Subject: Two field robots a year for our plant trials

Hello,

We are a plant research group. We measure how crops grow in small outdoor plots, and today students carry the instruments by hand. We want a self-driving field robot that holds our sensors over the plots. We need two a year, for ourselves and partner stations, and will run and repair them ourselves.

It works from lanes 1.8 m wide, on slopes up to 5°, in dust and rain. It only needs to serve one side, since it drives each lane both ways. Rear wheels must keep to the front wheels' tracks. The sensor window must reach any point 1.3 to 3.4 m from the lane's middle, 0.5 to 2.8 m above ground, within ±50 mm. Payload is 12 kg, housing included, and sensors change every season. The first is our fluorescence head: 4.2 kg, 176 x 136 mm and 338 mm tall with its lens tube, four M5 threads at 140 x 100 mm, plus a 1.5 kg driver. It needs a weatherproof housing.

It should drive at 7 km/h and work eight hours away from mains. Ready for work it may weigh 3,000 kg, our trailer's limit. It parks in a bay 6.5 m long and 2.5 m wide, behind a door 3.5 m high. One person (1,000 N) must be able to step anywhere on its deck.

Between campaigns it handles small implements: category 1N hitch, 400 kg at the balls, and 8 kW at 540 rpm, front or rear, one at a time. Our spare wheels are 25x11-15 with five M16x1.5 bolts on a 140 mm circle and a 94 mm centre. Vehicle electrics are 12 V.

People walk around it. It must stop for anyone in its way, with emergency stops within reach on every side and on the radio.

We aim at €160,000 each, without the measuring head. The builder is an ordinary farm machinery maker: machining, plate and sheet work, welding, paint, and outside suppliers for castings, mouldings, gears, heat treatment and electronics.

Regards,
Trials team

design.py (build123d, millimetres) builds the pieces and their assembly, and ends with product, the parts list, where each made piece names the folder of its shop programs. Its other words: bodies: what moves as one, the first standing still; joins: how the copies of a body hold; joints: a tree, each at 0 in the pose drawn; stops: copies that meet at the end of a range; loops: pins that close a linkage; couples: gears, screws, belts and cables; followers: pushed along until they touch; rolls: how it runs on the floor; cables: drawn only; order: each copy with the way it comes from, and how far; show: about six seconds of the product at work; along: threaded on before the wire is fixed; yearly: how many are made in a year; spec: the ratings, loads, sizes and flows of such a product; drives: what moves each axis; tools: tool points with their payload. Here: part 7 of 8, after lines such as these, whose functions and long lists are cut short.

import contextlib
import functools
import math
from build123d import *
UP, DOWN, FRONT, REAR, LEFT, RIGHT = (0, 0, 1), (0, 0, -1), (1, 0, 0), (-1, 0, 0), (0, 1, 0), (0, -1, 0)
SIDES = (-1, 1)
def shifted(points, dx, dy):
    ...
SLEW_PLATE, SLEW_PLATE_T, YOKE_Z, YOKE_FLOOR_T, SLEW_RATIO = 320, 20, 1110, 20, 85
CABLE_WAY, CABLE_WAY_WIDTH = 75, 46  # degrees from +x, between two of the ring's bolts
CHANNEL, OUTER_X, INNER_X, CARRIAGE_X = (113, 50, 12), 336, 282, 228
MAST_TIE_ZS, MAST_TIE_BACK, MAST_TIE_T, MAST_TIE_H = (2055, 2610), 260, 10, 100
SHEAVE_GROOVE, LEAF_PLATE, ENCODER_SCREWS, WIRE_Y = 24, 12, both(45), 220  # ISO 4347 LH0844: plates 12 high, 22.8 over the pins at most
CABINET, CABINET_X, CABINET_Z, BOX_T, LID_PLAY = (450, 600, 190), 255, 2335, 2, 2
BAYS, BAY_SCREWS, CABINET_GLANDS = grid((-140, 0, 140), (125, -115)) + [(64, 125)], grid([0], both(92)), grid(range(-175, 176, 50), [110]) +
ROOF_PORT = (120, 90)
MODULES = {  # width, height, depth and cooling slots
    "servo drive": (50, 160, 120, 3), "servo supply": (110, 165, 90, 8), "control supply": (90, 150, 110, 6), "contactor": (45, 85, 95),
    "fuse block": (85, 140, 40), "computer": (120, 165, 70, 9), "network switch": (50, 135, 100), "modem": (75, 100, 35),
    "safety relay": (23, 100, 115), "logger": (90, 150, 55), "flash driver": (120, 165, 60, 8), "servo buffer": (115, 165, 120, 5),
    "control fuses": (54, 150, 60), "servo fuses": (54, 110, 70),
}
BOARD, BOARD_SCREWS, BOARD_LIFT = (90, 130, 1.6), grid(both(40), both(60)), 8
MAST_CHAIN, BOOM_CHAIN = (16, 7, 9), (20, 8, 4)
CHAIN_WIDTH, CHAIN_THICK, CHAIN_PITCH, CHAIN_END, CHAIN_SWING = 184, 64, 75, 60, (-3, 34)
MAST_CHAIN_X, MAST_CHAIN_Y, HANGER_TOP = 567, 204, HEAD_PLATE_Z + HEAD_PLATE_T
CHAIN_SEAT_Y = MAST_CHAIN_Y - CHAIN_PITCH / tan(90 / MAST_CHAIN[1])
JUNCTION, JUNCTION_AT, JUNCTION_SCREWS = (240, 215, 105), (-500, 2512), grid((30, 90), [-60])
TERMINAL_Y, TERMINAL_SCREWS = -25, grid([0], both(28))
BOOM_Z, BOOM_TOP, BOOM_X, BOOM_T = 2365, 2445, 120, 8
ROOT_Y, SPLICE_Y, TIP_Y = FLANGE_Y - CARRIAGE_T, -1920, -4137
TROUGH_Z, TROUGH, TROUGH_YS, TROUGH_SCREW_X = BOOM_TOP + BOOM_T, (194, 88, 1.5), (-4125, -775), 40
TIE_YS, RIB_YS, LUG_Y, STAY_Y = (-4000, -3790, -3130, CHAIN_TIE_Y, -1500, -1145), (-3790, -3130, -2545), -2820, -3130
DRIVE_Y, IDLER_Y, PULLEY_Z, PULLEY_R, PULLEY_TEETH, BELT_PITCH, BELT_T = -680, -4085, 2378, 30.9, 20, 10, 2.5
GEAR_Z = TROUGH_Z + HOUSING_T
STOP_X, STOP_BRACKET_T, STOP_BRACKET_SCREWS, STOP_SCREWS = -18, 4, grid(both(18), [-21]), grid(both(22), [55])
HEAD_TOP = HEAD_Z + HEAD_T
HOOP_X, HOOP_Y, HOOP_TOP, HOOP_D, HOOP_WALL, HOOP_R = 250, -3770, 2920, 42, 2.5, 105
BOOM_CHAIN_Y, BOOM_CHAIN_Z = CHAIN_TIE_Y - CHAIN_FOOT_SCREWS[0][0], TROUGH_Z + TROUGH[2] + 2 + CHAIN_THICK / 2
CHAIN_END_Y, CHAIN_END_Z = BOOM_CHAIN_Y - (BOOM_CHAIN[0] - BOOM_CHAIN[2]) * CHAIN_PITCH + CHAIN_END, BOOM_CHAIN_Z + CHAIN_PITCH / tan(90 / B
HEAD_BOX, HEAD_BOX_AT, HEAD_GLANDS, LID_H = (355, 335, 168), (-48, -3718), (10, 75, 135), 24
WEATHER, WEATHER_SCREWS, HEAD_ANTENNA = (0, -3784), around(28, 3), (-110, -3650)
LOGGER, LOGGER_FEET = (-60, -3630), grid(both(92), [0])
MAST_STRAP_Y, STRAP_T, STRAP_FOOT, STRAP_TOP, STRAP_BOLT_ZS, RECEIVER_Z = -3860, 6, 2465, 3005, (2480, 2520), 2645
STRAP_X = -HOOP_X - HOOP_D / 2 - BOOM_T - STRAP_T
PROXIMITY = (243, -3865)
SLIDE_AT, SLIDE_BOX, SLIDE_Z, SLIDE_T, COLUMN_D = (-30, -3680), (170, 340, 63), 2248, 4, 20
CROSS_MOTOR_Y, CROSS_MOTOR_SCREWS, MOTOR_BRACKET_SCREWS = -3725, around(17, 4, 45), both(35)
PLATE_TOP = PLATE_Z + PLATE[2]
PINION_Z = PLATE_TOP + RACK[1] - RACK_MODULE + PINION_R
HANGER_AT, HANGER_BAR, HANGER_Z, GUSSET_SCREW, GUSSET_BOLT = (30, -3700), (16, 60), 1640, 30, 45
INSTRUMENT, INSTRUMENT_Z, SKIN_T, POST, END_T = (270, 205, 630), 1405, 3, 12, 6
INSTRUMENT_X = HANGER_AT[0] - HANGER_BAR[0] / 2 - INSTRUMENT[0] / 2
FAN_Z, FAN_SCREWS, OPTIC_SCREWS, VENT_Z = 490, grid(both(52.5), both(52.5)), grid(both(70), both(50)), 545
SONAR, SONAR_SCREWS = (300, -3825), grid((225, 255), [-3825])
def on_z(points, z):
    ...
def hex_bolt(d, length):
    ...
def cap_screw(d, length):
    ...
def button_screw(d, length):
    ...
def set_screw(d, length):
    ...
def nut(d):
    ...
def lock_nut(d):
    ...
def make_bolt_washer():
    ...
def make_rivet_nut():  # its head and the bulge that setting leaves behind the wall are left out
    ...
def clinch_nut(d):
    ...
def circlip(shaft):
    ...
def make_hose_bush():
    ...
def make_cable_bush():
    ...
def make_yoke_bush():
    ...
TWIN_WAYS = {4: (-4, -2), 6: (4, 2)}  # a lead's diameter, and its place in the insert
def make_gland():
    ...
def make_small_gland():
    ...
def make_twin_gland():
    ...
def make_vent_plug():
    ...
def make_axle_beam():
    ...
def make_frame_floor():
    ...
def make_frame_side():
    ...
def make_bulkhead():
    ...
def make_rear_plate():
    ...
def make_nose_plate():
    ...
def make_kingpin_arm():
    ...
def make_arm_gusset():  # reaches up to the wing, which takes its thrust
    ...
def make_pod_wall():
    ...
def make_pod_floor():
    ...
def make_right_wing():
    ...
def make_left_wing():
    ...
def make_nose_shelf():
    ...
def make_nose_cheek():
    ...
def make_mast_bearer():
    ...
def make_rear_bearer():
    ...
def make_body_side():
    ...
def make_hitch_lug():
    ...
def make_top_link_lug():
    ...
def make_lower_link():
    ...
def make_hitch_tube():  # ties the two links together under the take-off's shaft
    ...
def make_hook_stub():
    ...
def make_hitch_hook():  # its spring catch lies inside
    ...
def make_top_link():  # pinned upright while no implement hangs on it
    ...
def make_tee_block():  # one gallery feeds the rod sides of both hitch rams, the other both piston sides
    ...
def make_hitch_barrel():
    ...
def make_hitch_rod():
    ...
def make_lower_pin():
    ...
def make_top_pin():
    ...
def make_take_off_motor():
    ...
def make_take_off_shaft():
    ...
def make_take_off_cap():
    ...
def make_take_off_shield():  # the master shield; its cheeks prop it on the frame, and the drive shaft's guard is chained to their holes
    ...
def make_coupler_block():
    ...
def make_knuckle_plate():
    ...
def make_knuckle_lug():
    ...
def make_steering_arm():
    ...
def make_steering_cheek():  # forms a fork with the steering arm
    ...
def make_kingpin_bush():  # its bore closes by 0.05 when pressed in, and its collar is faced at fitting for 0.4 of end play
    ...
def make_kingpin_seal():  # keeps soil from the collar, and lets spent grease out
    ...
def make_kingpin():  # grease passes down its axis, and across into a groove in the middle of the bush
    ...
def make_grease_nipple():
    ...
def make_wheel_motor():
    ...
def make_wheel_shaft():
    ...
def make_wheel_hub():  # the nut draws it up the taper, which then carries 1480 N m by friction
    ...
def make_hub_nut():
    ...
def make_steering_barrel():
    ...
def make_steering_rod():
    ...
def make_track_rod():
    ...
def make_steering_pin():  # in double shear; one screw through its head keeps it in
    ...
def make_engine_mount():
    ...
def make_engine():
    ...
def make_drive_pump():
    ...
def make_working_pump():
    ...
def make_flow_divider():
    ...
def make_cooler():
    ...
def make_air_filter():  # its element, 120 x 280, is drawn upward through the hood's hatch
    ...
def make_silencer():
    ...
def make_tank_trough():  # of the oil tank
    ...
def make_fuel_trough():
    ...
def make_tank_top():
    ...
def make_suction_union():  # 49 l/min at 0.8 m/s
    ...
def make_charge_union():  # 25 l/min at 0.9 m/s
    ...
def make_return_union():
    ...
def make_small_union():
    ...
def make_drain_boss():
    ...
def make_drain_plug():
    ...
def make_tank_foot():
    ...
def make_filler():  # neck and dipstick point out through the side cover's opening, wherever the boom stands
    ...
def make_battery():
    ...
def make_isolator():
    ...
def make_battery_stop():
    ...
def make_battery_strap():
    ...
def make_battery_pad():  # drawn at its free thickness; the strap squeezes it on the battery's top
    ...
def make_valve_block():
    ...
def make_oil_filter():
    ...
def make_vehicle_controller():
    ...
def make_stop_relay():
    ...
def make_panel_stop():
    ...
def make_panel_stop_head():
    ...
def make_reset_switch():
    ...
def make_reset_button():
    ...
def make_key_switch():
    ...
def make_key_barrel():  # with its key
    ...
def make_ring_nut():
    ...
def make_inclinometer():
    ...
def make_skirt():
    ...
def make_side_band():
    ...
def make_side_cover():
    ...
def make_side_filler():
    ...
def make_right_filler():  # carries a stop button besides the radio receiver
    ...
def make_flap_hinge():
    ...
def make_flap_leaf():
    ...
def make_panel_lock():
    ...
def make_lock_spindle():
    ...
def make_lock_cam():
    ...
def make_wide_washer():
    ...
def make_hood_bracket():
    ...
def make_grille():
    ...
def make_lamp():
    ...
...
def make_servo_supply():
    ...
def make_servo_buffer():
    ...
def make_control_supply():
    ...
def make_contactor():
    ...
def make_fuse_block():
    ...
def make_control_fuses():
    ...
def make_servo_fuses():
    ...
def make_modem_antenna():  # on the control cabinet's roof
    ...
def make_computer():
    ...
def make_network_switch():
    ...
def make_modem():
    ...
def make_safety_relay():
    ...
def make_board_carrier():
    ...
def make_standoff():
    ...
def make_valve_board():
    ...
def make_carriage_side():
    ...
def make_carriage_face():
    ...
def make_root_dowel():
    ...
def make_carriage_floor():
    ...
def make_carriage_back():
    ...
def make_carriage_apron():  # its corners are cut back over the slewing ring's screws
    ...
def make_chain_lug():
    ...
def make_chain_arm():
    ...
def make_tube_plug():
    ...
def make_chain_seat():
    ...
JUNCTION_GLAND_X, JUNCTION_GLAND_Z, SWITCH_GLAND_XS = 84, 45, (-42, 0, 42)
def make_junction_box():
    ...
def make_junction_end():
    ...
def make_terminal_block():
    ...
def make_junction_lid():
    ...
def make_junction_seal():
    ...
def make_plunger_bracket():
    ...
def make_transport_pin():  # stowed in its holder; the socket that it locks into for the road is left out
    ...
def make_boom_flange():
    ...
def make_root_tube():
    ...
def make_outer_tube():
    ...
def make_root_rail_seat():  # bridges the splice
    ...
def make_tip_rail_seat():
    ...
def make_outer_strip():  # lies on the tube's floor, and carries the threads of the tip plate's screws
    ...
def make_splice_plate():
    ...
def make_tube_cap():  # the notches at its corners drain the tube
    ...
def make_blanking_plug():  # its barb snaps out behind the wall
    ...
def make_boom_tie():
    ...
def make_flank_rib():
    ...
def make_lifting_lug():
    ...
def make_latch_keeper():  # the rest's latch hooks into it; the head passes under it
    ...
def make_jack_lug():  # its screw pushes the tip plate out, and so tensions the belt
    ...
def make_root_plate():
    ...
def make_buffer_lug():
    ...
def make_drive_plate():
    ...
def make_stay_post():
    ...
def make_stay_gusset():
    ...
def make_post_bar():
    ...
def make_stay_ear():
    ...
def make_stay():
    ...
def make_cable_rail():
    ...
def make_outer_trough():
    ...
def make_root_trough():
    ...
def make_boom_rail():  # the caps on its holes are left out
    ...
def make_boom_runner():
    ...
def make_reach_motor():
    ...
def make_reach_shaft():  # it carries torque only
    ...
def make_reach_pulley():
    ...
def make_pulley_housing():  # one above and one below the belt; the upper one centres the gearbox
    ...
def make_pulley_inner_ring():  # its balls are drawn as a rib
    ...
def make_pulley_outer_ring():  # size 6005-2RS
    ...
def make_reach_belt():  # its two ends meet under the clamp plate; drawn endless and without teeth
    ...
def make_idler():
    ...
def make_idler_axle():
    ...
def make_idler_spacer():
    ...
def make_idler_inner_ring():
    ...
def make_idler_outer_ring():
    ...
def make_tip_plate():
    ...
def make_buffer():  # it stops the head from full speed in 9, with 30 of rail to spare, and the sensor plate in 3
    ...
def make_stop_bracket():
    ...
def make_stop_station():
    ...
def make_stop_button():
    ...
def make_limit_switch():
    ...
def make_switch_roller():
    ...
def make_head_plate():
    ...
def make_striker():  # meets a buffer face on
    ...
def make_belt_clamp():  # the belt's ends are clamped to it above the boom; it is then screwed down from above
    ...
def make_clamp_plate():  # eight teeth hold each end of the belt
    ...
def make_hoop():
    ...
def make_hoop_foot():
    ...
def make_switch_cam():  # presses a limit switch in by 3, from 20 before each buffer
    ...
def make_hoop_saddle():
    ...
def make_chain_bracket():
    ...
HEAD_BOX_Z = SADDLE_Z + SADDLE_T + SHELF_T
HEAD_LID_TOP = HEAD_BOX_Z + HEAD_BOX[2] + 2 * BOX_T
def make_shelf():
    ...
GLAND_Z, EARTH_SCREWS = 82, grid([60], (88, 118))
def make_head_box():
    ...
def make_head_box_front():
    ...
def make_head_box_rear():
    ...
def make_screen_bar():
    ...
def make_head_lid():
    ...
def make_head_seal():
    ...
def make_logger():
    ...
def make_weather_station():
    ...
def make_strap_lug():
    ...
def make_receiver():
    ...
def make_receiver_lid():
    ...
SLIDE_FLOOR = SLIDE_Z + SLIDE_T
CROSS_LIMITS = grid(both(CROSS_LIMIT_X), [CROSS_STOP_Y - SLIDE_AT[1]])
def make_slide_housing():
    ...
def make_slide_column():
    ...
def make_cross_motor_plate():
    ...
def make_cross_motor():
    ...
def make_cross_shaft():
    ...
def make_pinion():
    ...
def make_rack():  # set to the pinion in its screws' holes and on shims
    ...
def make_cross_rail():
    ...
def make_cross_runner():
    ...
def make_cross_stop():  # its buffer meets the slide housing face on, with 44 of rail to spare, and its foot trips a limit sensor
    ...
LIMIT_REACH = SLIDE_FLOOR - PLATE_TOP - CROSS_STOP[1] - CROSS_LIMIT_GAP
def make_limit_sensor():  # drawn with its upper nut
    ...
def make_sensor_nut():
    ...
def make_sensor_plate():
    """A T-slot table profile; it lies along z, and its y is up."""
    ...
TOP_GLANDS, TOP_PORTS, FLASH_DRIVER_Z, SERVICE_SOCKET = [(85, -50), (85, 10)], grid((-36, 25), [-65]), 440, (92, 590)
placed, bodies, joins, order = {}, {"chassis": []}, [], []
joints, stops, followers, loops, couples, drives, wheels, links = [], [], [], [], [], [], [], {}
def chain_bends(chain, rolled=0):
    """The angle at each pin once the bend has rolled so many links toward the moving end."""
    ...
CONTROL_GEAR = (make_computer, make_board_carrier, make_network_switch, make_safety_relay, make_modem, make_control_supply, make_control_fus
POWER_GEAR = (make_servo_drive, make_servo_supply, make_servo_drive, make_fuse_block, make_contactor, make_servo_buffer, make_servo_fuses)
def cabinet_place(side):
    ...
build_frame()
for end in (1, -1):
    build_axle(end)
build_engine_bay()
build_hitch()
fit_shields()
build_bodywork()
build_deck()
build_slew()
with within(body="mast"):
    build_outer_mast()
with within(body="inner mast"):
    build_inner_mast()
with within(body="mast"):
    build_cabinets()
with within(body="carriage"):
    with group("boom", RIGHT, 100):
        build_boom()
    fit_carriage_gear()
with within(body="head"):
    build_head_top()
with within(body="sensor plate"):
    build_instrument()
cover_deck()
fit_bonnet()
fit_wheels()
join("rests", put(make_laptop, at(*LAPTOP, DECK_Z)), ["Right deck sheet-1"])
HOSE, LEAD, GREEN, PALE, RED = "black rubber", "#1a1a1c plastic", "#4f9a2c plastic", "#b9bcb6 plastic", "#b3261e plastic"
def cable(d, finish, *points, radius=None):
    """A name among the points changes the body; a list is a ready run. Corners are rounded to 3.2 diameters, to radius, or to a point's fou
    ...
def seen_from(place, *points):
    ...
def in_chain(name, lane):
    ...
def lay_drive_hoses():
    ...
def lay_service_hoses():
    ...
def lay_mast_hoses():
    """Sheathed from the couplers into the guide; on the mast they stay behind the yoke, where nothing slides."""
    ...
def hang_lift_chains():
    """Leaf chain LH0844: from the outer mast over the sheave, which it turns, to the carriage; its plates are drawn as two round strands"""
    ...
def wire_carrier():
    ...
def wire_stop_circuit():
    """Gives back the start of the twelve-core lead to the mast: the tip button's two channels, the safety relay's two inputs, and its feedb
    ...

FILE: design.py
def cabinet_plug(side, bay, dx=0, level=172):
    """From the wiring level down to the plug of the unit in that bay."""
    make, (x, y) = (POWER_GEAR if side > 0 else CONTROL_GEAR)[bay], BAYS[bay]
    _, height, depth, *_ = MODULES.get(make.piece.lower(), (0, BOARD[1] - 16, BOARD_LIFT))
    return seen_from(cabinet_place(side), *[(x + dx, y + 16 - height / 2, z) for z in (level, BOX_T + depth + 12)])


def from_cabinet(side, bay, gland, drop):
    """From a unit's plug out through a gland in the cabinet's floor."""
    (x, depth), floor = CABINET_GLANDS[gland], -CABINET[1] / 2
    *inside, below = seen_from(cabinet_place(side), (x, floor + 100, 172), (x, floor + 45, depth), (x, floor - drop, depth))
    return [*reversed(cabinet_plug(side, bay)), *inside, (*below, 0.6 * drop)]


def through_slew(lane, level):
    """Up the slewing ring's bore, where it twists; out through the way in the yoke's floor, and up behind the mast."""
    (x, y, _), (u, v, _), (far_x, far_y, _) = seen_from(Rot(0, 0, CABLE_WAY), (-20, lane, 0), (255, lane, 0), (310, lane, 0))
    z = YOKE_Z + 8
    return [(x, y, level), (x, y, 940), "mast", (x, y, 1040), (x, y, z), (u, v, z), (far_x, far_y, z + 25), (300 - 1.5 * lane, 250, 1260), (300 - 1.5 * lane, 250, 1700)]


def wire_mast(plus, minus, controller, stop_link):
    power = ((3, 1, 12, 0, 0), (1, 5, 8, 20, -20), (5, 6, 8, 0, 17), (6, 4, 8, 8.5, -8), (4, 6, 8, 8, 0), (6, 0, 8, -8.5, 0), (6, 2, 6, -17, 10), (0, 2, 4, 12, -10))  # from bay, to bay, diameter, and places on the plugs
    data = ((0, 2, 4, 20, -14), (2, 4, 4, 14, 20), (0, 1, 4, -20, -20))
    supply = ((5, 6, 8, -20, 17), (6, 4, 4, 10, -20), (6, 2, 4, -7, 7), (6, 0, 5, -12, 40), (6, 3, 8, -18, 0), (3, 1, 4, 0, 20))
    for side, colour, leads in ((1, RED, power), (-1, "#2a55a8 plastic", data), (-1, RED, supply)):
        for a, b, d, here, there in leads:
            cable(d, colour, "mast", *reversed(cabinet_plug(side, a, here)), *cabinet_plug(side, b, there))
    x, z = ROOF_PORT
    cable(3, LEAD, "mast", *reversed(cabinet_plug(-1, 4, 0, z)), *seen_from(cabinet_place(-1), (x, 220, z), (x, CABINET[1] / 2 - 13, z)))  # the modem's antenna
    for k, (power, gland, control, d) in enumerate(((2, 7, 0, 6), (4, 4, 3, 6), (3, 6, 5, 10), (0, 3, 3, 7))):  # between the cabinets: CAN, contactor coil, 12 V, and 24 V with safe torque off
        cable(d, LEAD, "mast", *from_cabinet(1, power, gland, 140 + 45 * k), *reversed(from_cabinet(-1, control, k, 140 + 45 * k)))
    for k, (pole, colour) in enumerate(((plus, RED), (minus, LEAD))):  # 12 V feed, 35 mm2
        cable(12, colour, "chassis", *pole, (-480, -16 - 14 * k, 832), *through_slew(13 * k - 16, 832), *reversed(from_cabinet(1, 3, 2 + 3 * k, 170)))
    cable(8, LEAD, "chassis", *controller, (-60, -80, 760), (-60, 0, 800), *through_slew(8.5, 850), (200, 330, 1745, 100), *reversed(from_cabinet(-1, 0, 6, 300)))
    cable(8, LEAD, "chassis", *stop_link, *through_slew(17, 865), (180, 300, 1730, 100), *reversed(from_cabinet(-1, 6, 8, 315)))
    cable(5, LEAD, "mast", *from_cabinet(-1, 0, 7, 240), (-120, 300, 1800), (0, WIRE_Y, 1900), (0, WIRE_Y, MAST_TIE_ZS[1] - 33), radius=90)
    cable(5, LEAD, "mast", *from_cabinet(-1, 1, 9, 200), (-385, 230, 1750), (-385, 230, 1300), (-120, 300, 1175), (-22, 300, 1175), (-22, 255, 1175))


def up_the_mast(side, bay, gland, lane, drop):
    """From a cabinet through the mast's chain, and out above its seat on the carriage."""
    x, back = MAST_CHAIN_X - lane, MAST_CHAIN_Y + 72
    start = from_cabinet(side, bay, gland, drop)
    return ["mast", *start, (x, back + 20, start[-1][2], 200), (x, back, 2400), (x, back, HANGER_TOP - 35), (x, MAST_CHAIN_Y, HANGER_TOP - 35), in_chain("mast chain", lane), "carriage", (x, CHAIN_SEAT_Y, 2590 - lane)]


def along_the_boom(lane, top):
    """Over the boom's root, down the trough and through its chain to the head."""
    x = -lane
    return [(130, -520 + lane, top), (x - 60, -640 + lane, top), (x - 40, -860, 2660), (x, -960, BOOM_CHAIN_Z), (x, BOOM_CHAIN_Y + 100, BOOM_CHAIN_Z), in_chain("boom chain", lane), "head", (x, CHAIN_END_Y + 110 + lane, CHAIN_END_Z)]

def wire_boom():
    gland = lambda y, side, out: (CARRIAGE_X + JUNCTION_GLAND_Z, JUNCTION_AT[0] + y, JUNCTION_AT[1] + side * out)
    terminal = lambda side, dz: [(CARRIAGE_X + 28, JUNCTION_AT[0] + side * y, JUNCTION_AT[1] + TERMINAL_Y + dz) for y in (42, 11)]
    box_x, box_z = HEAD_BOX_AT[0] + HEAD_BOX[0] / 2, HEAD_BOX_Z + GLAND_Z
    logger = lambda dy: [(LOGGER[0] + 59, LOGGER[1] + dy, HEAD_BOX_Z + z) for z in (135, 69)]
    head_box = lambda k, dy=0, dz=0: [(box_x + 105 + 8 * k, HEAD_BOX_AT[1] + HEAD_GLANDS[k] + dy, box_z + dz), (box_x - 42, HEAD_BOX_AT[1] + HEAD_GLANDS[k] + dy, box_z + dz), *logger(25 * k - 25 + dy)]
    cable(10, GREEN, *up_the_mast(1, 0, 0, -27, 110), (330, -300, 2620), (300, -380, 2800), (60, -480, 2830), (0, -540, GEAR_Z + 180), (0, DRIVE_Y + 52, GEAR_Z + 180), radius=70)
    hoop = [(-200, -3560, 2800), (-HOOP_X - 10, -3660, 2650), (-HOOP_X - 10, -3560, 2300), (-200, -3570, SLIDE_Z + 36)]
    cable(9, GREEN, *up_the_mast(1, 2, 1, 27, 135), (330, -280, 2600), (290, -400, 2790), *along_the_boom(27, 2810), *hoop, (-85, -3570, SLIDE_Z + 36), (-75, -3525, SLIDE_Z + 36), (SLIDE_AT[0], -3525, PINION_Z + 20), (SLIDE_AT[0], CROSS_MOTOR_Y + 175, PINION_Z), radius=70)
    onward = lambda k, y, lane: [gland(y, 1, 70), gland(y, 1, 260 + 20 * k), *along_the_boom(lane, 2840 + 30 * k), (250 + 20 * k, -3540, 2760), *head_box(k)]
    y = JUNCTION_GLAND_X
    cable(9, GREEN, *up_the_mast(-1, 2, 4, -9, 190), (400, -260, 2590), (380, -330, 2290), gland(-y, -1, 230), *onward(0, -y, -9), radius=70)  # Ethernet
    spare = [("carriage", (520 + 105 * math.cos(a), -236 - 2 * a, 2570 + 105 * math.sin(a)), (-math.sin(a), 0, math.cos(a))) for a in (k * math.pi / 2 for k in range(1, 15))]
    cable(9, PALE, *up_the_mast(-1, 6, 5, 9, 225), (590, -200, 2690), spare, (400, -290, 2290), gland(y, -1, 230), gland(y, -1, 75), *terminal(1, -12), radius=70)  # 24 V and the stop circuit
    cable(9, PALE, "carriage", *reversed(terminal(1, 12)), *onward(1, y, 9), radius=70)
    top = TROUGH_Z + 14
    for k, y in enumerate((TIE_YS[-1], TIE_YS[0], None)):  # limit switches and stop button
        run = ["carriage", *reversed(terminal(-1, 12 * k - 12)), gland(-42, -1, 66 - 6 * k), gland(SWITCH_GLAND_XS[k], -1, 90), gland(SWITCH_GLAND_XS[k], -1, 180 + 8 * k), (246, -590, 2338 - 6 * k), (194, -680, 2385 + 6 * k), (194, -860, 2400 + 6 * k), (194, -880, top + 6 * k), (104, -895, top + 6 * k)]
        cable(5, PALE, *run, *([(104, y + 70, top + 6 * k), (101, y, top + 6), (119, y, top + 6)] if y else [(104, TIP_Y - 30, top + 12), *[(x, TIP_Y - 30, BOOM_Z + STOP_SCREWS[0][1]) for x in (60, STOP_X + 37)]]))
    for s, (x, y) in zip(SIDES, shifted(CROSS_LIMITS, *SLIDE_AT)):  # the cross slide's limit sensors, on spare cores of its motor's cable
        plug = [(SLIDE_AT[0] + s * dx, CROSS_MOTOR_Y + 165, PINION_Z + 10) for dx in (36, 20)]
        cable(3, LEAD, "head", (x, y, SLIDE_FLOOR + 36 - LIMIT_REACH), (x, y, PINION_Z + 15), (plug[0][0], y + 50, PINION_Z + 10), *plug)
    conduit = Vector(HOOP_X, HOOP_Y) + Vector(0.8, 0.6) * (HOOP_D / 2 + 11)
    cable(20, PALE, "head", *on_z([tuple(conduit)[:2]], 2850), *on_z([tuple(conduit)[:2]], 2520))
    for z in (2800, 2690, 2560):  # cable ties round hoop and conduit
        marks = [(Vector(HOOP_X, HOOP_Y), HOOP_D / 2, a) for a in (70, 143, 217, 290)] + [(conduit, 10, a) for a in (290, 0, 70)]
        round_both = [("head", centre + (r + 1.5) * Vector(0.8, 0.6).rotate(Axis.Z, a) + (0, 0, z), Vector(-0.6, 0.8).rotate(Axis.Z, a)) for centre, r, a in marks]
        cable(3, LEAD, round_both + round_both[:1])
    down = lambda d: [*reversed(head_box(2, *TWIN_WAYS[d])), *[(conduit.X, conduit.Y + TWIN_WAYS[d][0], z) for z in (2900, 2490)]]
    spare = [("head", (296 + 1.2 * a, -3822 + 50 * math.cos(a), 2455 - 50 * math.sin(a)), (0, -math.sin(a), -math.cos(a))) for a in (k * math.pi / 2 for k in range(1, 11))]
    cable(4, LEAD, "head", *down(4), spare, (300, -3872, 2545), (*PROXIMITY, 2545), (*PROXIMITY, HEAD_TOP + 160), radius=28)
    sonar_lead, lead = shifted(TOP_GLANDS, INSTRUMENT_X, HANGER_AT[1])
    driver = lambda dy: [(INSTRUMENT_X + dx, HANGER_AT[1] + dy, INSTRUMENT_Z + 373) for dx in (-15, -60)]
    loop = [("head", (200, -3520, 2350), LEFT), ("sensor plate", (120, -3480, 2150), RIGHT)]  # slack for the cross slide
    coil = [("head", (conduit.X + 16 + 1.1 * a, conduit.Y + 4 + 55 * math.cos(a), 2700 - 55 * math.sin(a)), (0, -math.sin(a), -math.cos(a))) for a in (k * math.pi / 2 for k in range(9))]
    cable(6, LEAD, "head", *down(6)[:-1], (conduit.X, conduit.Y + 4, 2860), coil, (conduit.X, conduit.Y + 4, 2540), (conduit.X, conduit.Y + 4, 2490), (300, -3660, 2380), (200, -3600, 2350), loop, "sensor plate", (110, -3560, 2150), (-60, -3620, 2150), (*lead, 2150), (*lead, 1850), *driver(-20), radius=60)
    cable(6, PALE, "sensor plate", (*SONAR, PLATE_TOP + 62), (*SONAR, 2306), (270, -3865, 2306), (240, -3860, 2170), (*sonar_lead, 2170), (*sonar_lead, 1850), *driver(-10), radius=20)
    cable(5, LEAD, "sensor plate", *reversed(driver(0)), (INSTRUMENT_X - 15, HANGER_AT[1], INSTRUMENT_Z + END_T + 290))
    for s in SIDES:
        cable(3, LEAD, "sensor plate", *reversed(driver(s * 35)), (INSTRUMENT_X, HANGER_AT[1] + s * 50, INSTRUMENT_Z + FAN_Z), (INSTRUMENT_X, HANGER_AT[1] + s * (INSTRUMENT[1] / 2 + 4), INSTRUMENT_Z + FAN_Z))
    cable(5, LEAD, "head", (*WEATHER, HEAD_LID_TOP), (*WEATHER, HEAD_BOX_Z + 135), *logger(-35))
    receiver = lambda dy: [(STRAP_X - 35, MAST_STRAP_Y + dy, RECEIVER_Z + z) for z in (170, 100)]
    cable(6, LEAD, "head", *reversed(logger(35)), *[(HEAD_BOX_AT[0] - x, HEAD_BOX_AT[1] + HEAD_GLANDS[0], box_z) for x in (110, 260)], *receiver(45))
    cable(4, LEAD, "head", (HEAD_ANTENNA[0] - 22, HEAD_ANTENNA[1], HEAD_LID_TOP + 8), (-280, HEAD_ANTENNA[1], HEAD_LID_TOP + 8), *receiver(55))


# 12 V, 150 A: alternator and battery, behind the isolator. Starter; vehicle controller (5 A fuse), whose inputs read wheel speeds,
#   steering positions, slew encoder, inclinometer, navigation receiver, radio and the grille's three obstacle sensors (one CAN lead; an
#   echo within 2 m, or a silent sensor, centres the pump and closes the brakes). Its outputs take their 12 V from the stop relay
#   (25 A fuse), and drive the swash plate, the differential lock, the lamps and the valve block's coils (1.5 A each: steering,
#   take-offs, hitch, slew, brake release). A pair behind a 125 A fuse goes up through the slewing ring to the fuse block; the two
#   converters draw 100 A at their ratings, and 70 A in use.
# 48 V, 15 A, and 60 A for a start: servo supply and buffer, through a 40 A fuse (6 mm2) and the contactor to two servo drives; reach
#   motor (11 A, 30 A peak; 20 A fuse, 2.5 mm2) and cross motor (3 A, 9 A peak; 6 A fuse, 1 mm2), each on one green hybrid cable with
#   its brake and encoder, the cross motor's also with its two limit sensors. The buffer gives the 24 A that both peaks lack for 1.5 s
#   with a sag of 6 V, and its chopper takes the braking energy.
# 24 V, 15 A: buffered control supply, which feeds only the control fuses (2.5 mm2). Computer, with the lift encoder and its two limit
#   switches, 3 A; network switch 1 A; modem 1 A, with its antenna on the cabinet's roof; safety relay, contactor coil and the drives'
#   logic 3 A; valve board (lift coils, 1 A each) 3 A; on the pale cable (9 x 0.75 mm2) the reach's limit switches, 1 A, and the head's
#   logger, 6 A, which feeds receiver, weather station, home sensor and instrument, and through that the sonar and the fans.
# Stop circuit: two buttons on the carrier's tail, one on each flank, one on its nose, the one at the boom's tip and the radio's stop channel lie in
#   series in both channels of the stop relay; no relay's contact does. Three of its contacts cut the supply of the controller's outputs
#   (the pump centres, all valves shut, the spring brakes close), open the dump valve and stop the engine. The other two are the two
#   inputs of the mast's safety relay, which only follows: its four contacts drop the contactor, remove servo torque in two channels
#   and cut the valve board's 24 V. Its feedback contact and the contactor's mirror contact, both closed at rest, lie in series with
#   the reset button. To start: isolator on, all buttons out, key to run, reset (both relays pull in), key to start.
lay_drive_hoses()
lay_service_hoses()
lay_mast_hoses()
hang_lift_chains()
wire_mast(*wire_carrier(), wire_stop_circuit())
wire_boom()



def scene(seconds, reach, lift, **others):
    """Moves the axes on, a link of each cable chain at a time; reach and lift are counted in links."""
    count = max(abs(reach - pose["reach"]), abs(lift - pose["lift"]), 1)
    before, goal = dict(pose), {"reach": reach, "lift": lift, **{name.replace("_", " "): value for name, value in others.items()}}
    for k in range(1, count + 1):
        pose.update({name: before.get(name, 0) + (value - before.get(name, 0)) * k / count for name, value in goal.items()})
        pose.update(reach=round(pose["reach"]), lift=round(pose["lift"]))
        move = {**{name: round(pose[name], 2) for name in goal}, "reach": 2 * CHAIN_PITCH * pose["reach"], "lift": CHAIN_PITCH * pose["lift"]}
        for name, chain, rolled in (("boom chain", BOOM_CHAIN, -pose["reach"]), ("mast chain", MAST_CHAIN, -pose["lift"])):
            bends = zip(links[name][1:-3], chain_bends(chain, rolled)[1:], chain_bends(chain)[1:])
            move.update({body: round(now - drawn, 3) for (body, _), now, drawn in bends})
        show.append({"move": move, "seconds": round(seconds / count, 3), "steady": count > 1})


show, pose = [], {"reach": 0, "lift": 0}
scene(0.7, 0, 0, roll=500, front_steering=14, rear_steering=-14)
scene(0.7, 0, 0, roll=1000, front_steering=0, rear_steering=0)
scene(0.5, 0, -3)
scene(1.5, 10, -3, cross=240)
scene(1.5, 0, 7, cross=0)
scene(1.4, 0, 7, slew=90)

if __name__ == "__main__":
    assembly = Compound(children=[
        *[place * make_axle_beam() for place in placed["Axle beam"]],  # Axle beam
        *[place * make_frame_floor() for place in placed["Frame floor"]],  # Frame floor
        *[place * make_bulkhead() for place in placed["Bulkhead"]],  # Bulkhead
        *[place * make_frame_side() for place in placed["Frame side"]],  # Frame side
        *[place * make_rear_plate() for place in placed["Rear plate"]],  # Rear plate
        *[place * make_nose_plate() for place in placed["Nose plate"]],  # Nose plate
        *[place * make_hitch_lug() for place in placed["Hitch lug"]],  # Hitch lug
        *[place * make_top_link_lug() for place in placed["Top link lug"]],  # Top link lug
        *[place * make_kingpin_arm() for place in placed["Kingpin arm"]],  # Kingpin arm
        *[place * make_arm_gusset() for place in placed["Arm gusset"]],  # Arm gusset
        *[place * make_pod_floor() for place in placed["Pod floor"]],  # Pod floor
        *[place * make_pod_wall() for place in placed["Pod wall"]],  # Pod wall
        *[place * make_right_wing() for place in placed["Right wing"]],  # Right wing
        *[place * make_nose_shelf() for place in placed["Nose shelf"]],  # Nose shelf
        *[place * make_nose_cheek() for place in placed["Nose cheek"]],  # Nose cheek
        *[place * make_left_wing() for place in placed["Left wing"]],  # Left wing
        *[place * make_battery_stop() for place in placed["Battery stop"]],  # Battery stop
        *[place * make_rear_bearer() for place in placed["Rear bearer"]],  # Rear bearer
        *[place * make_mast_bearer() for place in placed["Mast bearer"]],  # Mast bearer
        *[place * make_body_side() for place in placed["Body side"]],  # Body side
        *[place * make_hose_bush() for place in placed["Hose bush"]],  # Hose bush
        *[place * make_cable_bush() for place in placed["Cable bush"]],  # Cable bush
        *[place * make_steering_barrel() for place in placed["Steering barrel"]],  # Steering barrel
        *[place * make_steering_rod() for place in placed["Steering rod"]],  # Steering rod
        *[place * hex_bolt(10, 25)() for place in placed["Hex bolt M10x25"]],  # Hex bolt M10x25
        *[place * make_knuckle_plate() for place in placed["Knuckle plate"]],  # Knuckle plate
        *[place * make_steering_arm() for place in placed["Steering arm"]],  # Steering arm
        *[place * make_knuckle_lug() for place in placed["Knuckle lug"]],  # Knuckle lug
        *[place * make_steering_cheek() for place in placed["Steering cheek"]],  # Steering cheek
        *[place * make_kingpin_bush() for place in placed["Kingpin bush"]],  # Kingpin bush
        *[place * make_kingpin_seal() for place in placed["Kingpin seal"]],  # Kingpin seal
        *[place * make_kingpin() for place in placed["Kingpin"]],  # Kingpin
        *[place * cap_screw(8, 25)() for place in placed["Cap screw M8x25"]],  # Cap screw M8x25
        *[place * make_grease_nipple() for place in placed["Grease nipple"]],  # Grease nipple
        *[place * make_wheel_motor() for place in placed["Wheel motor"]],  # Wheel motor
        *[place * make_wheel_shaft() for place in placed["Wheel shaft"]],  # Wheel shaft
        *[place * cap_screw(12, 35)() for place in placed["Cap screw M12x35"]],  # Cap screw M12x35
        *[place * make_wheel_hub() for place in placed["Wheel hub"]],  # Wheel hub
        *[place * make_hub_nut() for place in placed["Hub nut"]],  # Hub nut
        *[place * make_track_rod() for place in placed["Track rod"]],  # Track rod
        *[place * make_steering_pin() for place in placed["Steering pin"]],  # Steering pin
        *[place * cap_screw(6, 16)() for place in placed["Cap screw M6x16"]],  # Cap screw M6x16
        *[place * make_take_off_motor() for place in placed["Take off motor"]],  # Take off motor
        *[place * make_take_off_shaft() for place in placed["Take off shaft"]],  # Take off shaft
        *[place * make_take_off_cap() for place in placed["Take off cap"]],  # Take off cap
        *[place * make_flow_divider() for place in placed["Flow divider"]],  # Flow divider
        *[place * hex_bolt(8, 25)() for place in placed["Hex bolt M8x25"]],  # Hex bolt M8x25
        *[place * make_air_filter() for place in placed["Air filter"]],  # Air filter
        *[place * cap_screw(8, 16)() for place in placed["Cap screw M8x16"]],  # Cap screw M8x16
        *[place * make_silencer() for place in placed["Silencer"]],  # Silencer
        *[place * make_engine() for place in placed["Engine"]],  # Engine
        *[place * make_engine_mount() for place in placed["Engine mount"]],  # Engine mount
        *[place * make_drive_pump() for place in placed["Drive pump"]],  # Drive pump
        *[place * hex_bolt(12, 35)() for place in placed["Hex bolt M12x35"]],  # Hex bolt M12x35
        *[place * make_working_pump() for place in placed["Working pump"]],  # Working pump
        *[place * cap_screw(10, 30)() for place in placed["Cap screw M10x30"]],  # Cap screw M10x30
        *[place * lock_nut(10)() for place in placed["Lock nut M10"]],  # Lock nut M10
        *[place * make_cooler() for place in placed["Cooler"]],  # Cooler
        *[place * hex_bolt(8, 16)() for place in placed["Hex bolt M8x16"]],  # Hex bolt M8x16
        *[place * make_receiver() for place in placed["Receiver"]],  # Receiver
        *[place * make_receiver_lid() for place in placed["Receiver lid"]],  # Receiver lid
        *[place * make_fuel_trough() for place in placed["Fuel trough"]],  # Fuel trough
        *[place * make_small_union() for place in placed["Small union"]],  # Small union
        *[place * make_drain_boss() for place in placed["Drain boss"]],  # Drain boss
        *[place * make_tank_top() for place in placed["Tank top"]],  # Tank top
        *[place * clinch_nut(5)() for place in placed["Clinch nut M5"]],  # Clinch nut M5
        *[place * make_tank_foot() for place in placed["Tank foot"]],  # Tank foot
        *[place * make_drain_plug() for place in placed["Drain plug"]],  # Drain plug
        *[place * make_filler() for place in placed["Filler"]],  # Filler
        *[place * cap_screw(5, 10)() for place in placed["Cap screw M5x10"]],  # Cap screw M5x10
        *[place * make_tank_trough() for place in placed["Tank trough"]],  # Tank trough
        *[place * make_suction_union() for place in placed["Suction union"]],  # Suction union
        *[place * make_charge_union() for place in placed["Charge union"]],  # Charge union
        *[place * make_return_union() for place in placed["Return union"]],  # Return union
        *[place * make_battery() for place in placed["Battery"]],  # Battery
        *[place * make_battery_strap() for place in placed["Battery strap"]],  # Battery strap
        *[place * make_battery_pad() for place in placed["Battery pad"]],  # Battery pad
        *[place * cap_screw(8, 12)() for place in placed["Cap screw M8x12"]],  # Cap screw M8x12
        *[place * make_valve_block() for place in placed["Valve block"]],  # Valve block
        *[place * cap_screw(8, 20)() for place in placed["Cap screw M8x20"]],  # Cap screw M8x20
        *[place * make_oil_filter() for place in placed["Oil filter"]],  # Oil filter
        *[place * make_isolator() for place in placed["Isolator"]],  # Isolator
        *[place * cap_screw(6, 12)() for place in placed["Cap screw M6x12"]],  # Cap screw M6x12
        *[place * make_vehicle_controller() for place in placed["Vehicle controller"]],  # Vehicle controller
        *[place * make_inclinometer() for place in placed["Inclinometer"]],  # Inclinometer
        *[place * make_stop_relay() for place in placed["Stop relay"]],  # Stop relay
        *[place * make_coupler_block() for place in placed["Coupler block"]],  # Coupler block
        *[place * cap_screw(8, 30)() for place in placed["Cap screw M8x30"]],  # Cap screw M8x30
        *[place * make_panel_stop() for place in placed["Panel stop"]],  # Panel stop
        *[place * make_panel_stop_head() for place in placed["Panel stop head"]],  # Panel stop head
        *[place * make_ring_nut() for place in placed["Ring nut"]],  # Ring nut
        *[place * make_reset_switch() for place in placed["Reset switch"]],  # Reset switch
        *[place * make_reset_button() for place in placed["Reset button"]],  # Reset button
        *[place * make_key_switch() for place in placed["Key switch"]],  # Key switch
        *[place * make_key_barrel() for place in placed["Key barrel"]],  # Key barrel
        *[place * make_tee_block() for place in placed["Tee block"]],  # Tee block
        *[place * cap_screw(6, 45)() for place in placed["Cap screw M6x45"]],  # Cap screw M6x45
        *[place * make_top_link() for place in placed["Top link"]],  # Top link
        *[place * make_top_pin() for place in placed["Top pin"]],  # Top pin
        *[place * circlip(17)() for place in placed["Circlip 17"]],  # Circlip 17
        *[place * make_hitch_barrel() for place in placed["Hitch barrel"]],  # Hitch barrel
        *[place * make_hitch_rod() for place in placed["Hitch rod"]],  # Hitch rod
        *[place * make_lower_pin() for place in placed["Lower pin"]],  # Lower pin
        *[place * circlip(22)() for place in placed["Circlip 22"]],  # Circlip 22
        *[place * make_hitch_tube() for place in placed["Hitch tube"]],  # Hitch tube
        *[place * make_lower_link() for place in placed["Lower link"]],  # Lower link
        *[place * make_hook_stub() for place in placed["Hook stub"]],  # Hook stub
        *[place * make_hitch_hook() for place in placed["Hitch hook"]],  # Hitch hook
        *[place * make_take_off_shield() for place in placed["Take off shield"]],  # Take off shield
        *[place * make_skirt() for place in placed["Skirt"]],  # Skirt
        *[place * button_screw(6, 10)() for place in placed["Button screw M6x10"]],  # Button screw M6x10
        *[place * make_side_band() for place in placed["Side band"]],  # Side band
        *[place * make_side_cover() for place in placed["Side cover"]],  # Side cover
        *[place * make_panel_lock() for place in placed["Panel lock"]],  # Panel lock
        *[place * make_lock_spindle() for place in placed["Lock spindle"]],  # Lock spindle
        *[place * nut(20)() for place in placed["Nut M20"]],  # Nut M20
        *[place * make_flap_hinge() for place in placed["Flap hinge"]],  # Flap hinge
        *[place * make_flap_leaf() for place in placed["Flap leaf"]],  # Flap leaf
        *[place * button_screw(5, 12)() for place in placed["Button screw M5x12"]],  # Button screw M5x12
        *[place * button_screw(5, 8)() for place in placed["Button screw M5x8"]],  # Button screw M5x8
        *[place * make_lock_cam() for place in placed["Lock cam"]],  # Lock cam
        *[place * make_hood_bracket() for place in placed["Hood bracket"]],  # Hood bracket
        *[place * clinch_nut(6)() for place in placed["Clinch nut M6"]],  # Clinch nut M6
        *[place * make_side_filler() for place in placed["Side filler"]],  # Side filler
        *[place * make_right_filler() for place in placed["Right filler"]],  # Right filler
        *[place * make_grille() for place in placed["Grille"]],  # Grille
        *[place * make_lamp() for place in placed["Lamp"]],  # Lamp
        *[place * make_obstacle_sensor() for place in placed["Obstacle sensor"]],  # Obstacle sensor
        *[place * button_screw(6, 8)() for place in placed["Button screw M6x8"]],  # Button screw M6x8
        *[place * make_deck_cross_tube() for place in placed["Deck cross tube"]],  # Deck cross tube
        *[place * make_deck_rail() for place in placed["Deck rail"]],  # Deck rail
        *[place * make_deck_end() for place in placed["Deck end"]],  # Deck end
        *[place * make_deck_sleeve() for place in placed["Deck sleeve"]],  # Deck sleeve
        *[place * make_deck_spine() for place in placed["Deck spine"]],  # Deck spine
        *[place * make_end_joist() for place in placed["End joist"]],  # End joist
        *[place * make_side_joist() for place in placed["Side joist"]],  # Side joist
        *[place * make_slew_plate() for place in placed["Slew plate"]],  # Slew plate
        *[place * make_tail_lug() for place in placed["Tail lug"]],  # Tail lug
        *[place * make_rest_foot() for place in placed["Rest foot"]],  # Rest foot
        *[place * make_rest_arm() for place in placed["Rest arm"]],  # Rest arm
        *[place * make_rest_head() for place in placed["Rest head"]],  # Rest head
        *[place * make_rest_cap() for place in placed["Rest cap"]],  # Rest cap
        *[place * make_rivet_nut() for place in placed["Rivet nut"]],  # Rivet nut
        *[place * make_bolt_washer() for place in placed["Bolt washer"]],  # Bolt washer
        *[place * hex_bolt(12, 80)() for place in placed["Hex bolt M12x80"]],  # Hex bolt M12x80
        *[place * hex_bolt(12, 100)() for place in placed["Hex bolt M12x100"]],  # Hex bolt M12x100
        *[place * lock_nut(12)() for place in placed["Lock nut M12"]],  # Lock nut M12
        *[place * make_tail_rail() for place in placed["Tail rail"]],  # Tail rail
        *[place * cap_screw(8, 50)() for place in placed["Cap screw M8x50"]],  # Cap screw M8x50
        *[place * make_rest_pad() for place in placed["Rest pad"]],  # Rest pad
        *[place * make_latch() for place in placed["Latch"]],  # Latch
        *[place * make_latch_hook() for place in placed["Latch hook"]],  # Latch hook
        *[place * make_latch_lever() for place in placed["Latch lever"]],  # Latch lever
        *[place * make_latch_grip() for place in placed["Latch grip"]],  # Latch grip
        *[place * make_latch_catch() for place in placed["Latch catch"]],  # Latch catch
        *[place * make_antenna_bracket() for place in placed["Antenna bracket"]],  # Antenna bracket
        *[place * cap_screw(6, 10)() for place in placed["Cap screw M6x10"]],  # Cap screw M6x10
        *[place * make_antenna() for place in placed["Antenna"]],  # Antenna
        *[place * make_antenna_screw() for place in placed["Antenna screw"]],  # Antenna screw
        *[place * make_slew_housing() for place in placed["Slew housing"]],  # Slew housing
        *[place * make_slew_ring() for place in placed["Slew ring"]],  # Slew ring
        *[place * make_slew_worm() for place in placed["Slew worm"]],  # Slew worm
        *[place * make_slew_motor() for place in placed["Slew motor"]],  # Slew motor
        *[place * make_slew_motor_shaft() for place in placed["Slew motor shaft"]],  # Slew motor shaft
        *[place * make_yoke_floor() for place in placed["Yoke floor"]],  # Yoke floor
        *[place * make_yoke_front() for place in placed["Yoke front"]],  # Yoke front
        *[place * make_yoke_back() for place in placed["Yoke back"]],  # Yoke back
        *[place * make_yoke_bush() for place in placed["Yoke bush"]],  # Yoke bush
        *[place * make_yoke_cheek() for place in placed["Yoke cheek"]],  # Yoke cheek
        *[place * cap_screw(12, 40)() for place in placed["Cap screw M12x40"]],  # Cap screw M12x40
        *[place * make_lift_valve() for place in placed["Lift valve"]],  # Lift valve
        *[place * cap_screw(8, 55)() for place in placed["Cap screw M8x55"]],  # Cap screw M8x55
        *[place * make_mast_foot() for place in placed["Mast foot"]],  # Mast foot
        *[place * make_outer_upright() for place in placed["Outer upright"]],  # Outer upright
        *[place * make_tie_block() for place in placed["Tie block"]],  # Tie block
        *[place * make_mast_tie() for place in placed["Mast tie"]],  # Mast tie
        *[place * make_anchor_ear() for place in placed["Anchor ear"]],  # Anchor ear
        *[place * make_mast_collar() for place in placed["Mast collar"]],  # Mast collar
        *[place * make_mast_shim() for place in placed["Mast shim"]],  # Mast shim
        *[place * hex_bolt(12, 30)() for place in placed["Hex bolt M12x30"]],  # Hex bolt M12x30
        *[place * make_chain_adjuster() for place in placed["Chain adjuster"]],  # Chain adjuster
        *[place * nut(12)() for place in placed["Nut M12"]],  # Nut M12
        *[place * make_eye_bolt() for place in placed["Eye bolt"]],  # Eye bolt
        *[place * make_lift_encoder() for place in placed["Lift encoder"]],  # Lift encoder
        *[place * make_lift_barrel() for place in placed["Lift barrel"]],  # Lift barrel
        *[place * make_lift_rod() for place in placed["Lift rod"]],  # Lift rod
        *[place * set_screw(10, 40)() for place in placed["Set screw M10x40"]],  # Set screw M10x40
        *[place * make_inner_upright() for place in placed["Inner upright"]],  # Inner upright
        *[place * make_inner_tie() for place in placed["Inner tie"]],  # Inner tie
        *[place * make_crosshead_tube() for place in placed["Crosshead tube"]],  # Crosshead tube
        *[place * make_wire_arm() for place in placed["Wire arm"]],  # Wire arm
        *[place * make_wire_end() for place in placed["Wire end"]],  # Wire end
        *[place * make_crosshead_arm() for place in placed["Crosshead arm"]],  # Crosshead arm
        *[place * make_sheave_bracket() for place in placed["Sheave bracket"]],  # Sheave bracket
        *[place * make_roller_stub() for place in placed["Roller stub"]],  # Roller stub
        *[place * make_mast_roller() for place in placed["Mast roller"]],  # Mast roller
        *[place * circlip(35)() for place in placed["Circlip 35"]],  # Circlip 35
        *[place * make_thrust_pad() for place in placed["Thrust pad"]],  # Thrust pad
        *[place * make_sheave_race() for place in placed["Sheave race"]],  # Sheave race
        *[place * make_sheave() for place in placed["Sheave"]],  # Sheave
        *[place * hex_bolt(12, 25)() for place in placed["Hex bolt M12x25"]],  # Hex bolt M12x25
        *[place * make_carriage_floor() for place in placed["Carriage floor"]],  # Carriage floor
        *[place * make_carriage_back() for place in placed["Carriage back"]],  # Carriage back
        *[place * make_carriage_apron() for place in placed["Carriage apron"]],  # Carriage apron
        *[place * make_carriage_side() for place in placed["Carriage side"]],  # Carriage side
        *[place * make_carriage_face() for place in placed["Carriage face"]],  # Carriage face
        *[place * make_chain_arm() for place in placed["Chain arm"]],  # Chain arm
        *[place * make_chain_seat() for place in placed["Chain seat"]],  # Chain seat
        *[place * make_tube_plug() for place in placed["Tube plug"]],  # Tube plug
        *[place * make_root_dowel() for place in placed["Root dowel"]],  # Root dowel
        *[place * hex_bolt(12, 40)() for place in placed["Hex bolt M12x40"]],  # Hex bolt M12x40
        *[place * make_chain_lug() for place in placed["Chain lug"]],  # Chain lug
        *[place * make_chain_anchor() for place in placed["Chain anchor"]],  # Chain anchor
        *[place * make_cabinet() for place in placed["Cabinet"]],  # Cabinet
        *[place * make_cabinet_end() for place in placed["Cabinet end"]],  # Cabinet end
        *[place * clinch_nut(4)() for place in placed["Clinch nut M4"]],  # Clinch nut M4
        *[place * make_gland() for place in placed["Gland"]],  # Gland
        *[place * make_small_gland() for place in placed["Small gland"]],  # Small gland
        *[place * make_modem_antenna() for place in placed["Modem antenna"]],  # Modem antenna
        *[place * make_computer() for place in placed["Computer"]],  # Computer
        *[place * make_board_carrier() for place in placed["Board carrier"]],  # Board carrier
        *[place * make_standoff() for place in placed["Standoff"]],  # Standoff
        *[place * make_valve_board() for place in placed["Valve board"]],  # Valve board
        *[place * cap_screw(3, 6)() for place in placed["Cap screw M3x6"]],  # Cap screw M3x6
        *[place * make_network_switch() for place in placed["Network switch"]],  # Network switch
        *[place * make_safety_relay() for place in placed["Safety relay"]],  # Safety relay
        *[place * make_modem() for place in placed["Modem"]],  # Modem
        *[place * make_control_supply() for place in placed["Control supply"]],  # Control supply
        *[place * make_control_fuses() for place in placed["Control fuses"]],  # Control fuses
        *[place * make_cabinet_door() for place in placed["Cabinet door"]],  # Cabinet door
        *[place * make_cabinet_seal() for place in placed["Cabinet seal"]],  # Cabinet seal
        *[place * button_screw(4, 6)() for place in placed["Button screw M4x6"]],  # Button screw M4x6
        *[place * make_vent_plug() for place in placed["Vent plug"]],  # Vent plug
        *[place * make_servo_drive() for place in placed["Servo drive"]],  # Servo drive
        *[place * make_servo_supply() for place in placed["Servo supply"]],  # Servo supply
        *[place * make_fuse_block() for place in placed["Fuse block"]],  # Fuse block
        *[place * make_contactor() for place in placed["Contactor"]],  # Contactor
        *[place * make_servo_buffer() for place in placed["Servo buffer"]],  # Servo buffer
        *[place * make_servo_fuses() for place in placed["Servo fuses"]],  # Servo fuses
        *[place * make_boom_flange() for place in placed["Boom flange"]],  # Boom flange
        *[place * make_root_tube() for place in placed["Root tube"]],  # Root tube
        *[place * make_splice_plate() for place in placed["Splice plate"]],  # Splice plate
        *[place * make_outer_tube() for place in placed["Outer tube"]],  # Outer tube
        *[place * make_boom_tie() for place in placed["Boom tie"]],  # Boom tie
        *[place * make_root_plate() for place in placed["Root plate"]],  # Root plate

        *[place * make_buffer_lug() for place in placed["Buffer lug"]],  # Buffer lug
        *[place * make_drive_plate() for place in placed["Drive plate"]],  # Drive plate
        *[place * make_outer_strip() for place in placed["Outer strip"]],  # Outer strip
        *[place * make_tube_cap() for place in placed["Tube cap"]],  # Tube cap
        *[place * make_tip_rail_seat() for place in placed["Tip rail seat"]],  # Tip rail seat
        *[place * make_root_rail_seat() for place in placed["Root rail seat"]],  # Root rail seat
        *[place * make_flank_rib() for place in placed["Flank rib"]],  # Flank rib
        *[place * make_lifting_lug() for place in placed["Lifting lug"]],  # Lifting lug
        *[place * make_latch_keeper() for place in placed["Latch keeper"]],  # Latch keeper
        *[place * make_stay_post() for place in placed["Stay post"]],  # Stay post
        *[place * make_stay_gusset() for place in placed["Stay gusset"]],  # Stay gusset
        *[place * make_stay_ear() for place in placed["Stay ear"]],  # Stay ear
        *[place * make_jack_lug() for place in placed["Jack lug"]],  # Jack lug
        *[place * make_post_bar() for place in placed["Post bar"]],  # Post bar
        *[place * make_blanking_plug() for place in placed["Blanking plug"]],  # Blanking plug
        *[place * make_stay() for place in placed["Stay"]],  # Stay
        *[place * make_cable_rail() for place in placed["Cable rail"]],  # Cable rail
        *[place * make_boom_rail() for place in placed["Boom rail"]],  # Boom rail
        *[place * cap_screw(5, 20)() for place in placed["Cap screw M5x20"]],  # Cap screw M5x20
        *[place * make_limit_switch() for place in placed["Limit switch"]],  # Limit switch
        *[place * make_switch_roller() for place in placed["Switch roller"]],  # Switch roller
        *[place * make_pulley_housing() for place in placed["Pulley housing"]],  # Pulley housing
        *[place * cap_screw(6, 20)() for place in placed["Cap screw M6x20"]],  # Cap screw M6x20
        *[place * make_reach_pulley() for place in placed["Reach pulley"]],  # Reach pulley
        *[place * make_pulley_inner_ring() for place in placed["Pulley inner ring"]],  # Pulley inner ring
        *[place * make_pulley_outer_ring() for place in placed["Pulley outer ring"]],  # Pulley outer ring
        *[place * make_reach_motor() for place in placed["Reach motor"]],  # Reach motor
        *[place * make_reach_shaft() for place in placed["Reach shaft"]],  # Reach shaft
        *[place * cap_screw(6, 30)() for place in placed["Cap screw M6x30"]],  # Cap screw M6x30
        *[place * make_buffer() for place in placed["Buffer"]],  # Buffer
        *[place * make_head_plate() for place in placed["Head plate"]],  # Head plate
        *[place * make_boom_runner() for place in placed["Boom runner"]],  # Boom runner
        *[place * cap_screw(5, 18)() for place in placed["Cap screw M5x18"]],  # Cap screw M5x18
        *[place * make_striker() for place in placed["Striker"]],  # Striker
        *[place * make_sensor_plate() for place in placed["Sensor plate"]],  # Sensor plate
        *[place * make_cross_rail() for place in placed["Cross rail"]],  # Cross rail
        *[place * cap_screw(4, 16)() for place in placed["Cap screw M4x16"]],  # Cap screw M4x16
        *[place * make_rack() for place in placed["Rack"]],  # Rack
        *[place * make_cross_runner() for place in placed["Cross runner"]],  # Cross runner
        *[place * make_cross_stop() for place in placed["Cross stop"]],  # Cross stop
        *[place * lock_nut(8)() for place in placed["Lock nut M8"]],  # Lock nut M8
        *[place * make_slide_housing() for place in placed["Slide housing"]],  # Slide housing
        *[place * make_limit_sensor() for place in placed["Limit sensor"]],  # Limit sensor
        *[place * make_sensor_nut() for place in placed["Sensor nut"]],  # Sensor nut
        *[place * make_cross_motor_plate() for place in placed["Cross motor plate"]],  # Cross motor plate
        *[place * make_cross_motor() for place in placed["Cross motor"]],  # Cross motor
        *[place * make_cross_shaft() for place in placed["Cross shaft"]],  # Cross shaft
        *[place * make_pinion() for place in placed["Pinion"]],  # Pinion
        *[place * set_screw(5, 8)() for place in placed["Set screw M5x8"]],  # Set screw M5x8
        *[place * cap_screw(5, 12)() for place in placed["Cap screw M5x12"]],  # Cap screw M5x12
        *[place * make_slide_column() for place in placed["Slide column"]],  # Slide column
        *[place * button_screw(8, 16)() for place in placed["Button screw M8x16"]],  # Button screw M8x16
        *[place * cap_screw(4, 10)() for place in placed["Cap screw M4x10"]],  # Cap screw M4x10
        *[place * make_tip_plate() for place in placed["Tip plate"]],  # Tip plate
        *[place * make_stop_bracket() for place in placed["Stop bracket"]],  # Stop bracket
        *[place * make_stop_station() for place in placed["Stop station"]],  # Stop station
        *[place * make_stop_button() for place in placed["Stop button"]],  # Stop button
        *[place * make_idler_axle() for place in placed["Idler axle"]],  # Idler axle
        *[place * make_idler() for place in placed["Idler"]],  # Idler
        *[place * make_idler_inner_ring() for place in placed["Idler inner ring"]],  # Idler inner ring
        *[place * make_idler_outer_ring() for place in placed["Idler outer ring"]],  # Idler outer ring
        *[place * make_idler_spacer() for place in placed["Idler spacer"]],  # Idler spacer
        *[place * circlip(15)() for place in placed["Circlip 15"]],  # Circlip 15
        *[place * make_wide_washer() for place in placed["Wide washer"]],  # Wide washer
        *[place * make_belt_clamp() for place in placed["Belt clamp"]],  # Belt clamp
        *[place * make_clamp_plate() for place in placed["Clamp plate"]],  # Clamp plate
        *[place * cap_screw(8, 35)() for place in placed["Cap screw M8x35"]],  # Cap screw M8x35
        *[place * make_reach_belt() for place in placed["Reach belt"]],  # Reach belt
        *[place * cap_screw(8, 110)() for place in placed["Cap screw M8x110"]],  # Cap screw M8x110
        *[place * set_screw(8, 35)() for place in placed["Set screw M8x35"]],  # Set screw M8x35
        *[place * nut(8)() for place in placed["Nut M8"]],  # Nut M8
        *[place * make_root_trough() for place in placed["Root trough"]],  # Root trough
        *[place * make_outer_trough() for place in placed["Outer trough"]],  # Outer trough
        *[place * button_screw(5, 10)() for place in placed["Button screw M5x10"]],  # Button screw M5x10
        *[place * hex_bolt(16, 40)() for place in placed["Hex bolt M16x40"]],  # Hex bolt M16x40
        *[place * make_junction_box() for place in placed["Junction box"]],  # Junction box
        *[place * make_junction_end() for place in placed["Junction end"]],  # Junction end
        *[place * make_terminal_block() for place in placed["Terminal block"]],  # Terminal block
        *[place * make_junction_lid() for place in placed["Junction lid"]],  # Junction lid
        *[place * make_junction_seal() for place in placed["Junction seal"]],  # Junction seal
        *[place * make_plunger_bracket() for place in placed["Plunger bracket"]],  # Plunger bracket
        *[place * make_transport_pin() for place in placed["Transport pin"]],  # Transport pin
        *[place * make_chain_hanger() for place in placed["Chain hanger"]],  # Chain hanger
        *[place * make_chain_end() for place in placed["Chain end"]],  # Chain end
        *[place * make_inner_chain_link() for place in placed["Inner chain link"]],  # Inner chain link
        *[place * make_outer_chain_link() for place in placed["Outer chain link"]],  # Outer chain link
        *[place * hex_bolt(8, 20)() for place in placed["Hex bolt M8x20"]],  # Hex bolt M8x20
        *[place * make_hoop() for place in placed["Hoop"]],  # Hoop
        *[place * make_hoop_foot() for place in placed["Hoop foot"]],  # Hoop foot
        *[place * make_hoop_saddle() for place in placed["Hoop saddle"]],  # Hoop saddle
        *[place * make_strap_lug() for place in placed["Strap lug"]],  # Strap lug
        *[place * make_switch_cam() for place in placed["Switch cam"]],  # Switch cam
        *[place * make_chain_bracket() for place in placed["Chain bracket"]],  # Chain bracket
        *[place * make_shelf() for place in placed["Shelf"]],  # Shelf
        *[place * make_head_box() for place in placed["Head box"]],  # Head box
        *[place * make_head_box_rear() for place in placed["Head box rear"]],  # Head box rear
        *[place * make_head_box_front() for place in placed["Head box front"]],  # Head box front
        *[place * make_screen_bar() for place in placed["Screen bar"]],  # Screen bar
        *[place * make_twin_gland() for place in placed["Twin gland"]],  # Twin gland
        *[place * make_logger() for place in placed["Logger"]],  # Logger
        *[place * button_screw(5, 6)() for place in placed["Button screw M5x6"]],  # Button screw M5x6
        *[place * make_head_lid() for place in placed["Head lid"]],  # Head lid
        *[place * make_head_seal() for place in placed["Head seal"]],  # Head seal
        *[place * make_weather_station() for place in placed["Weather station"]],  # Weather station
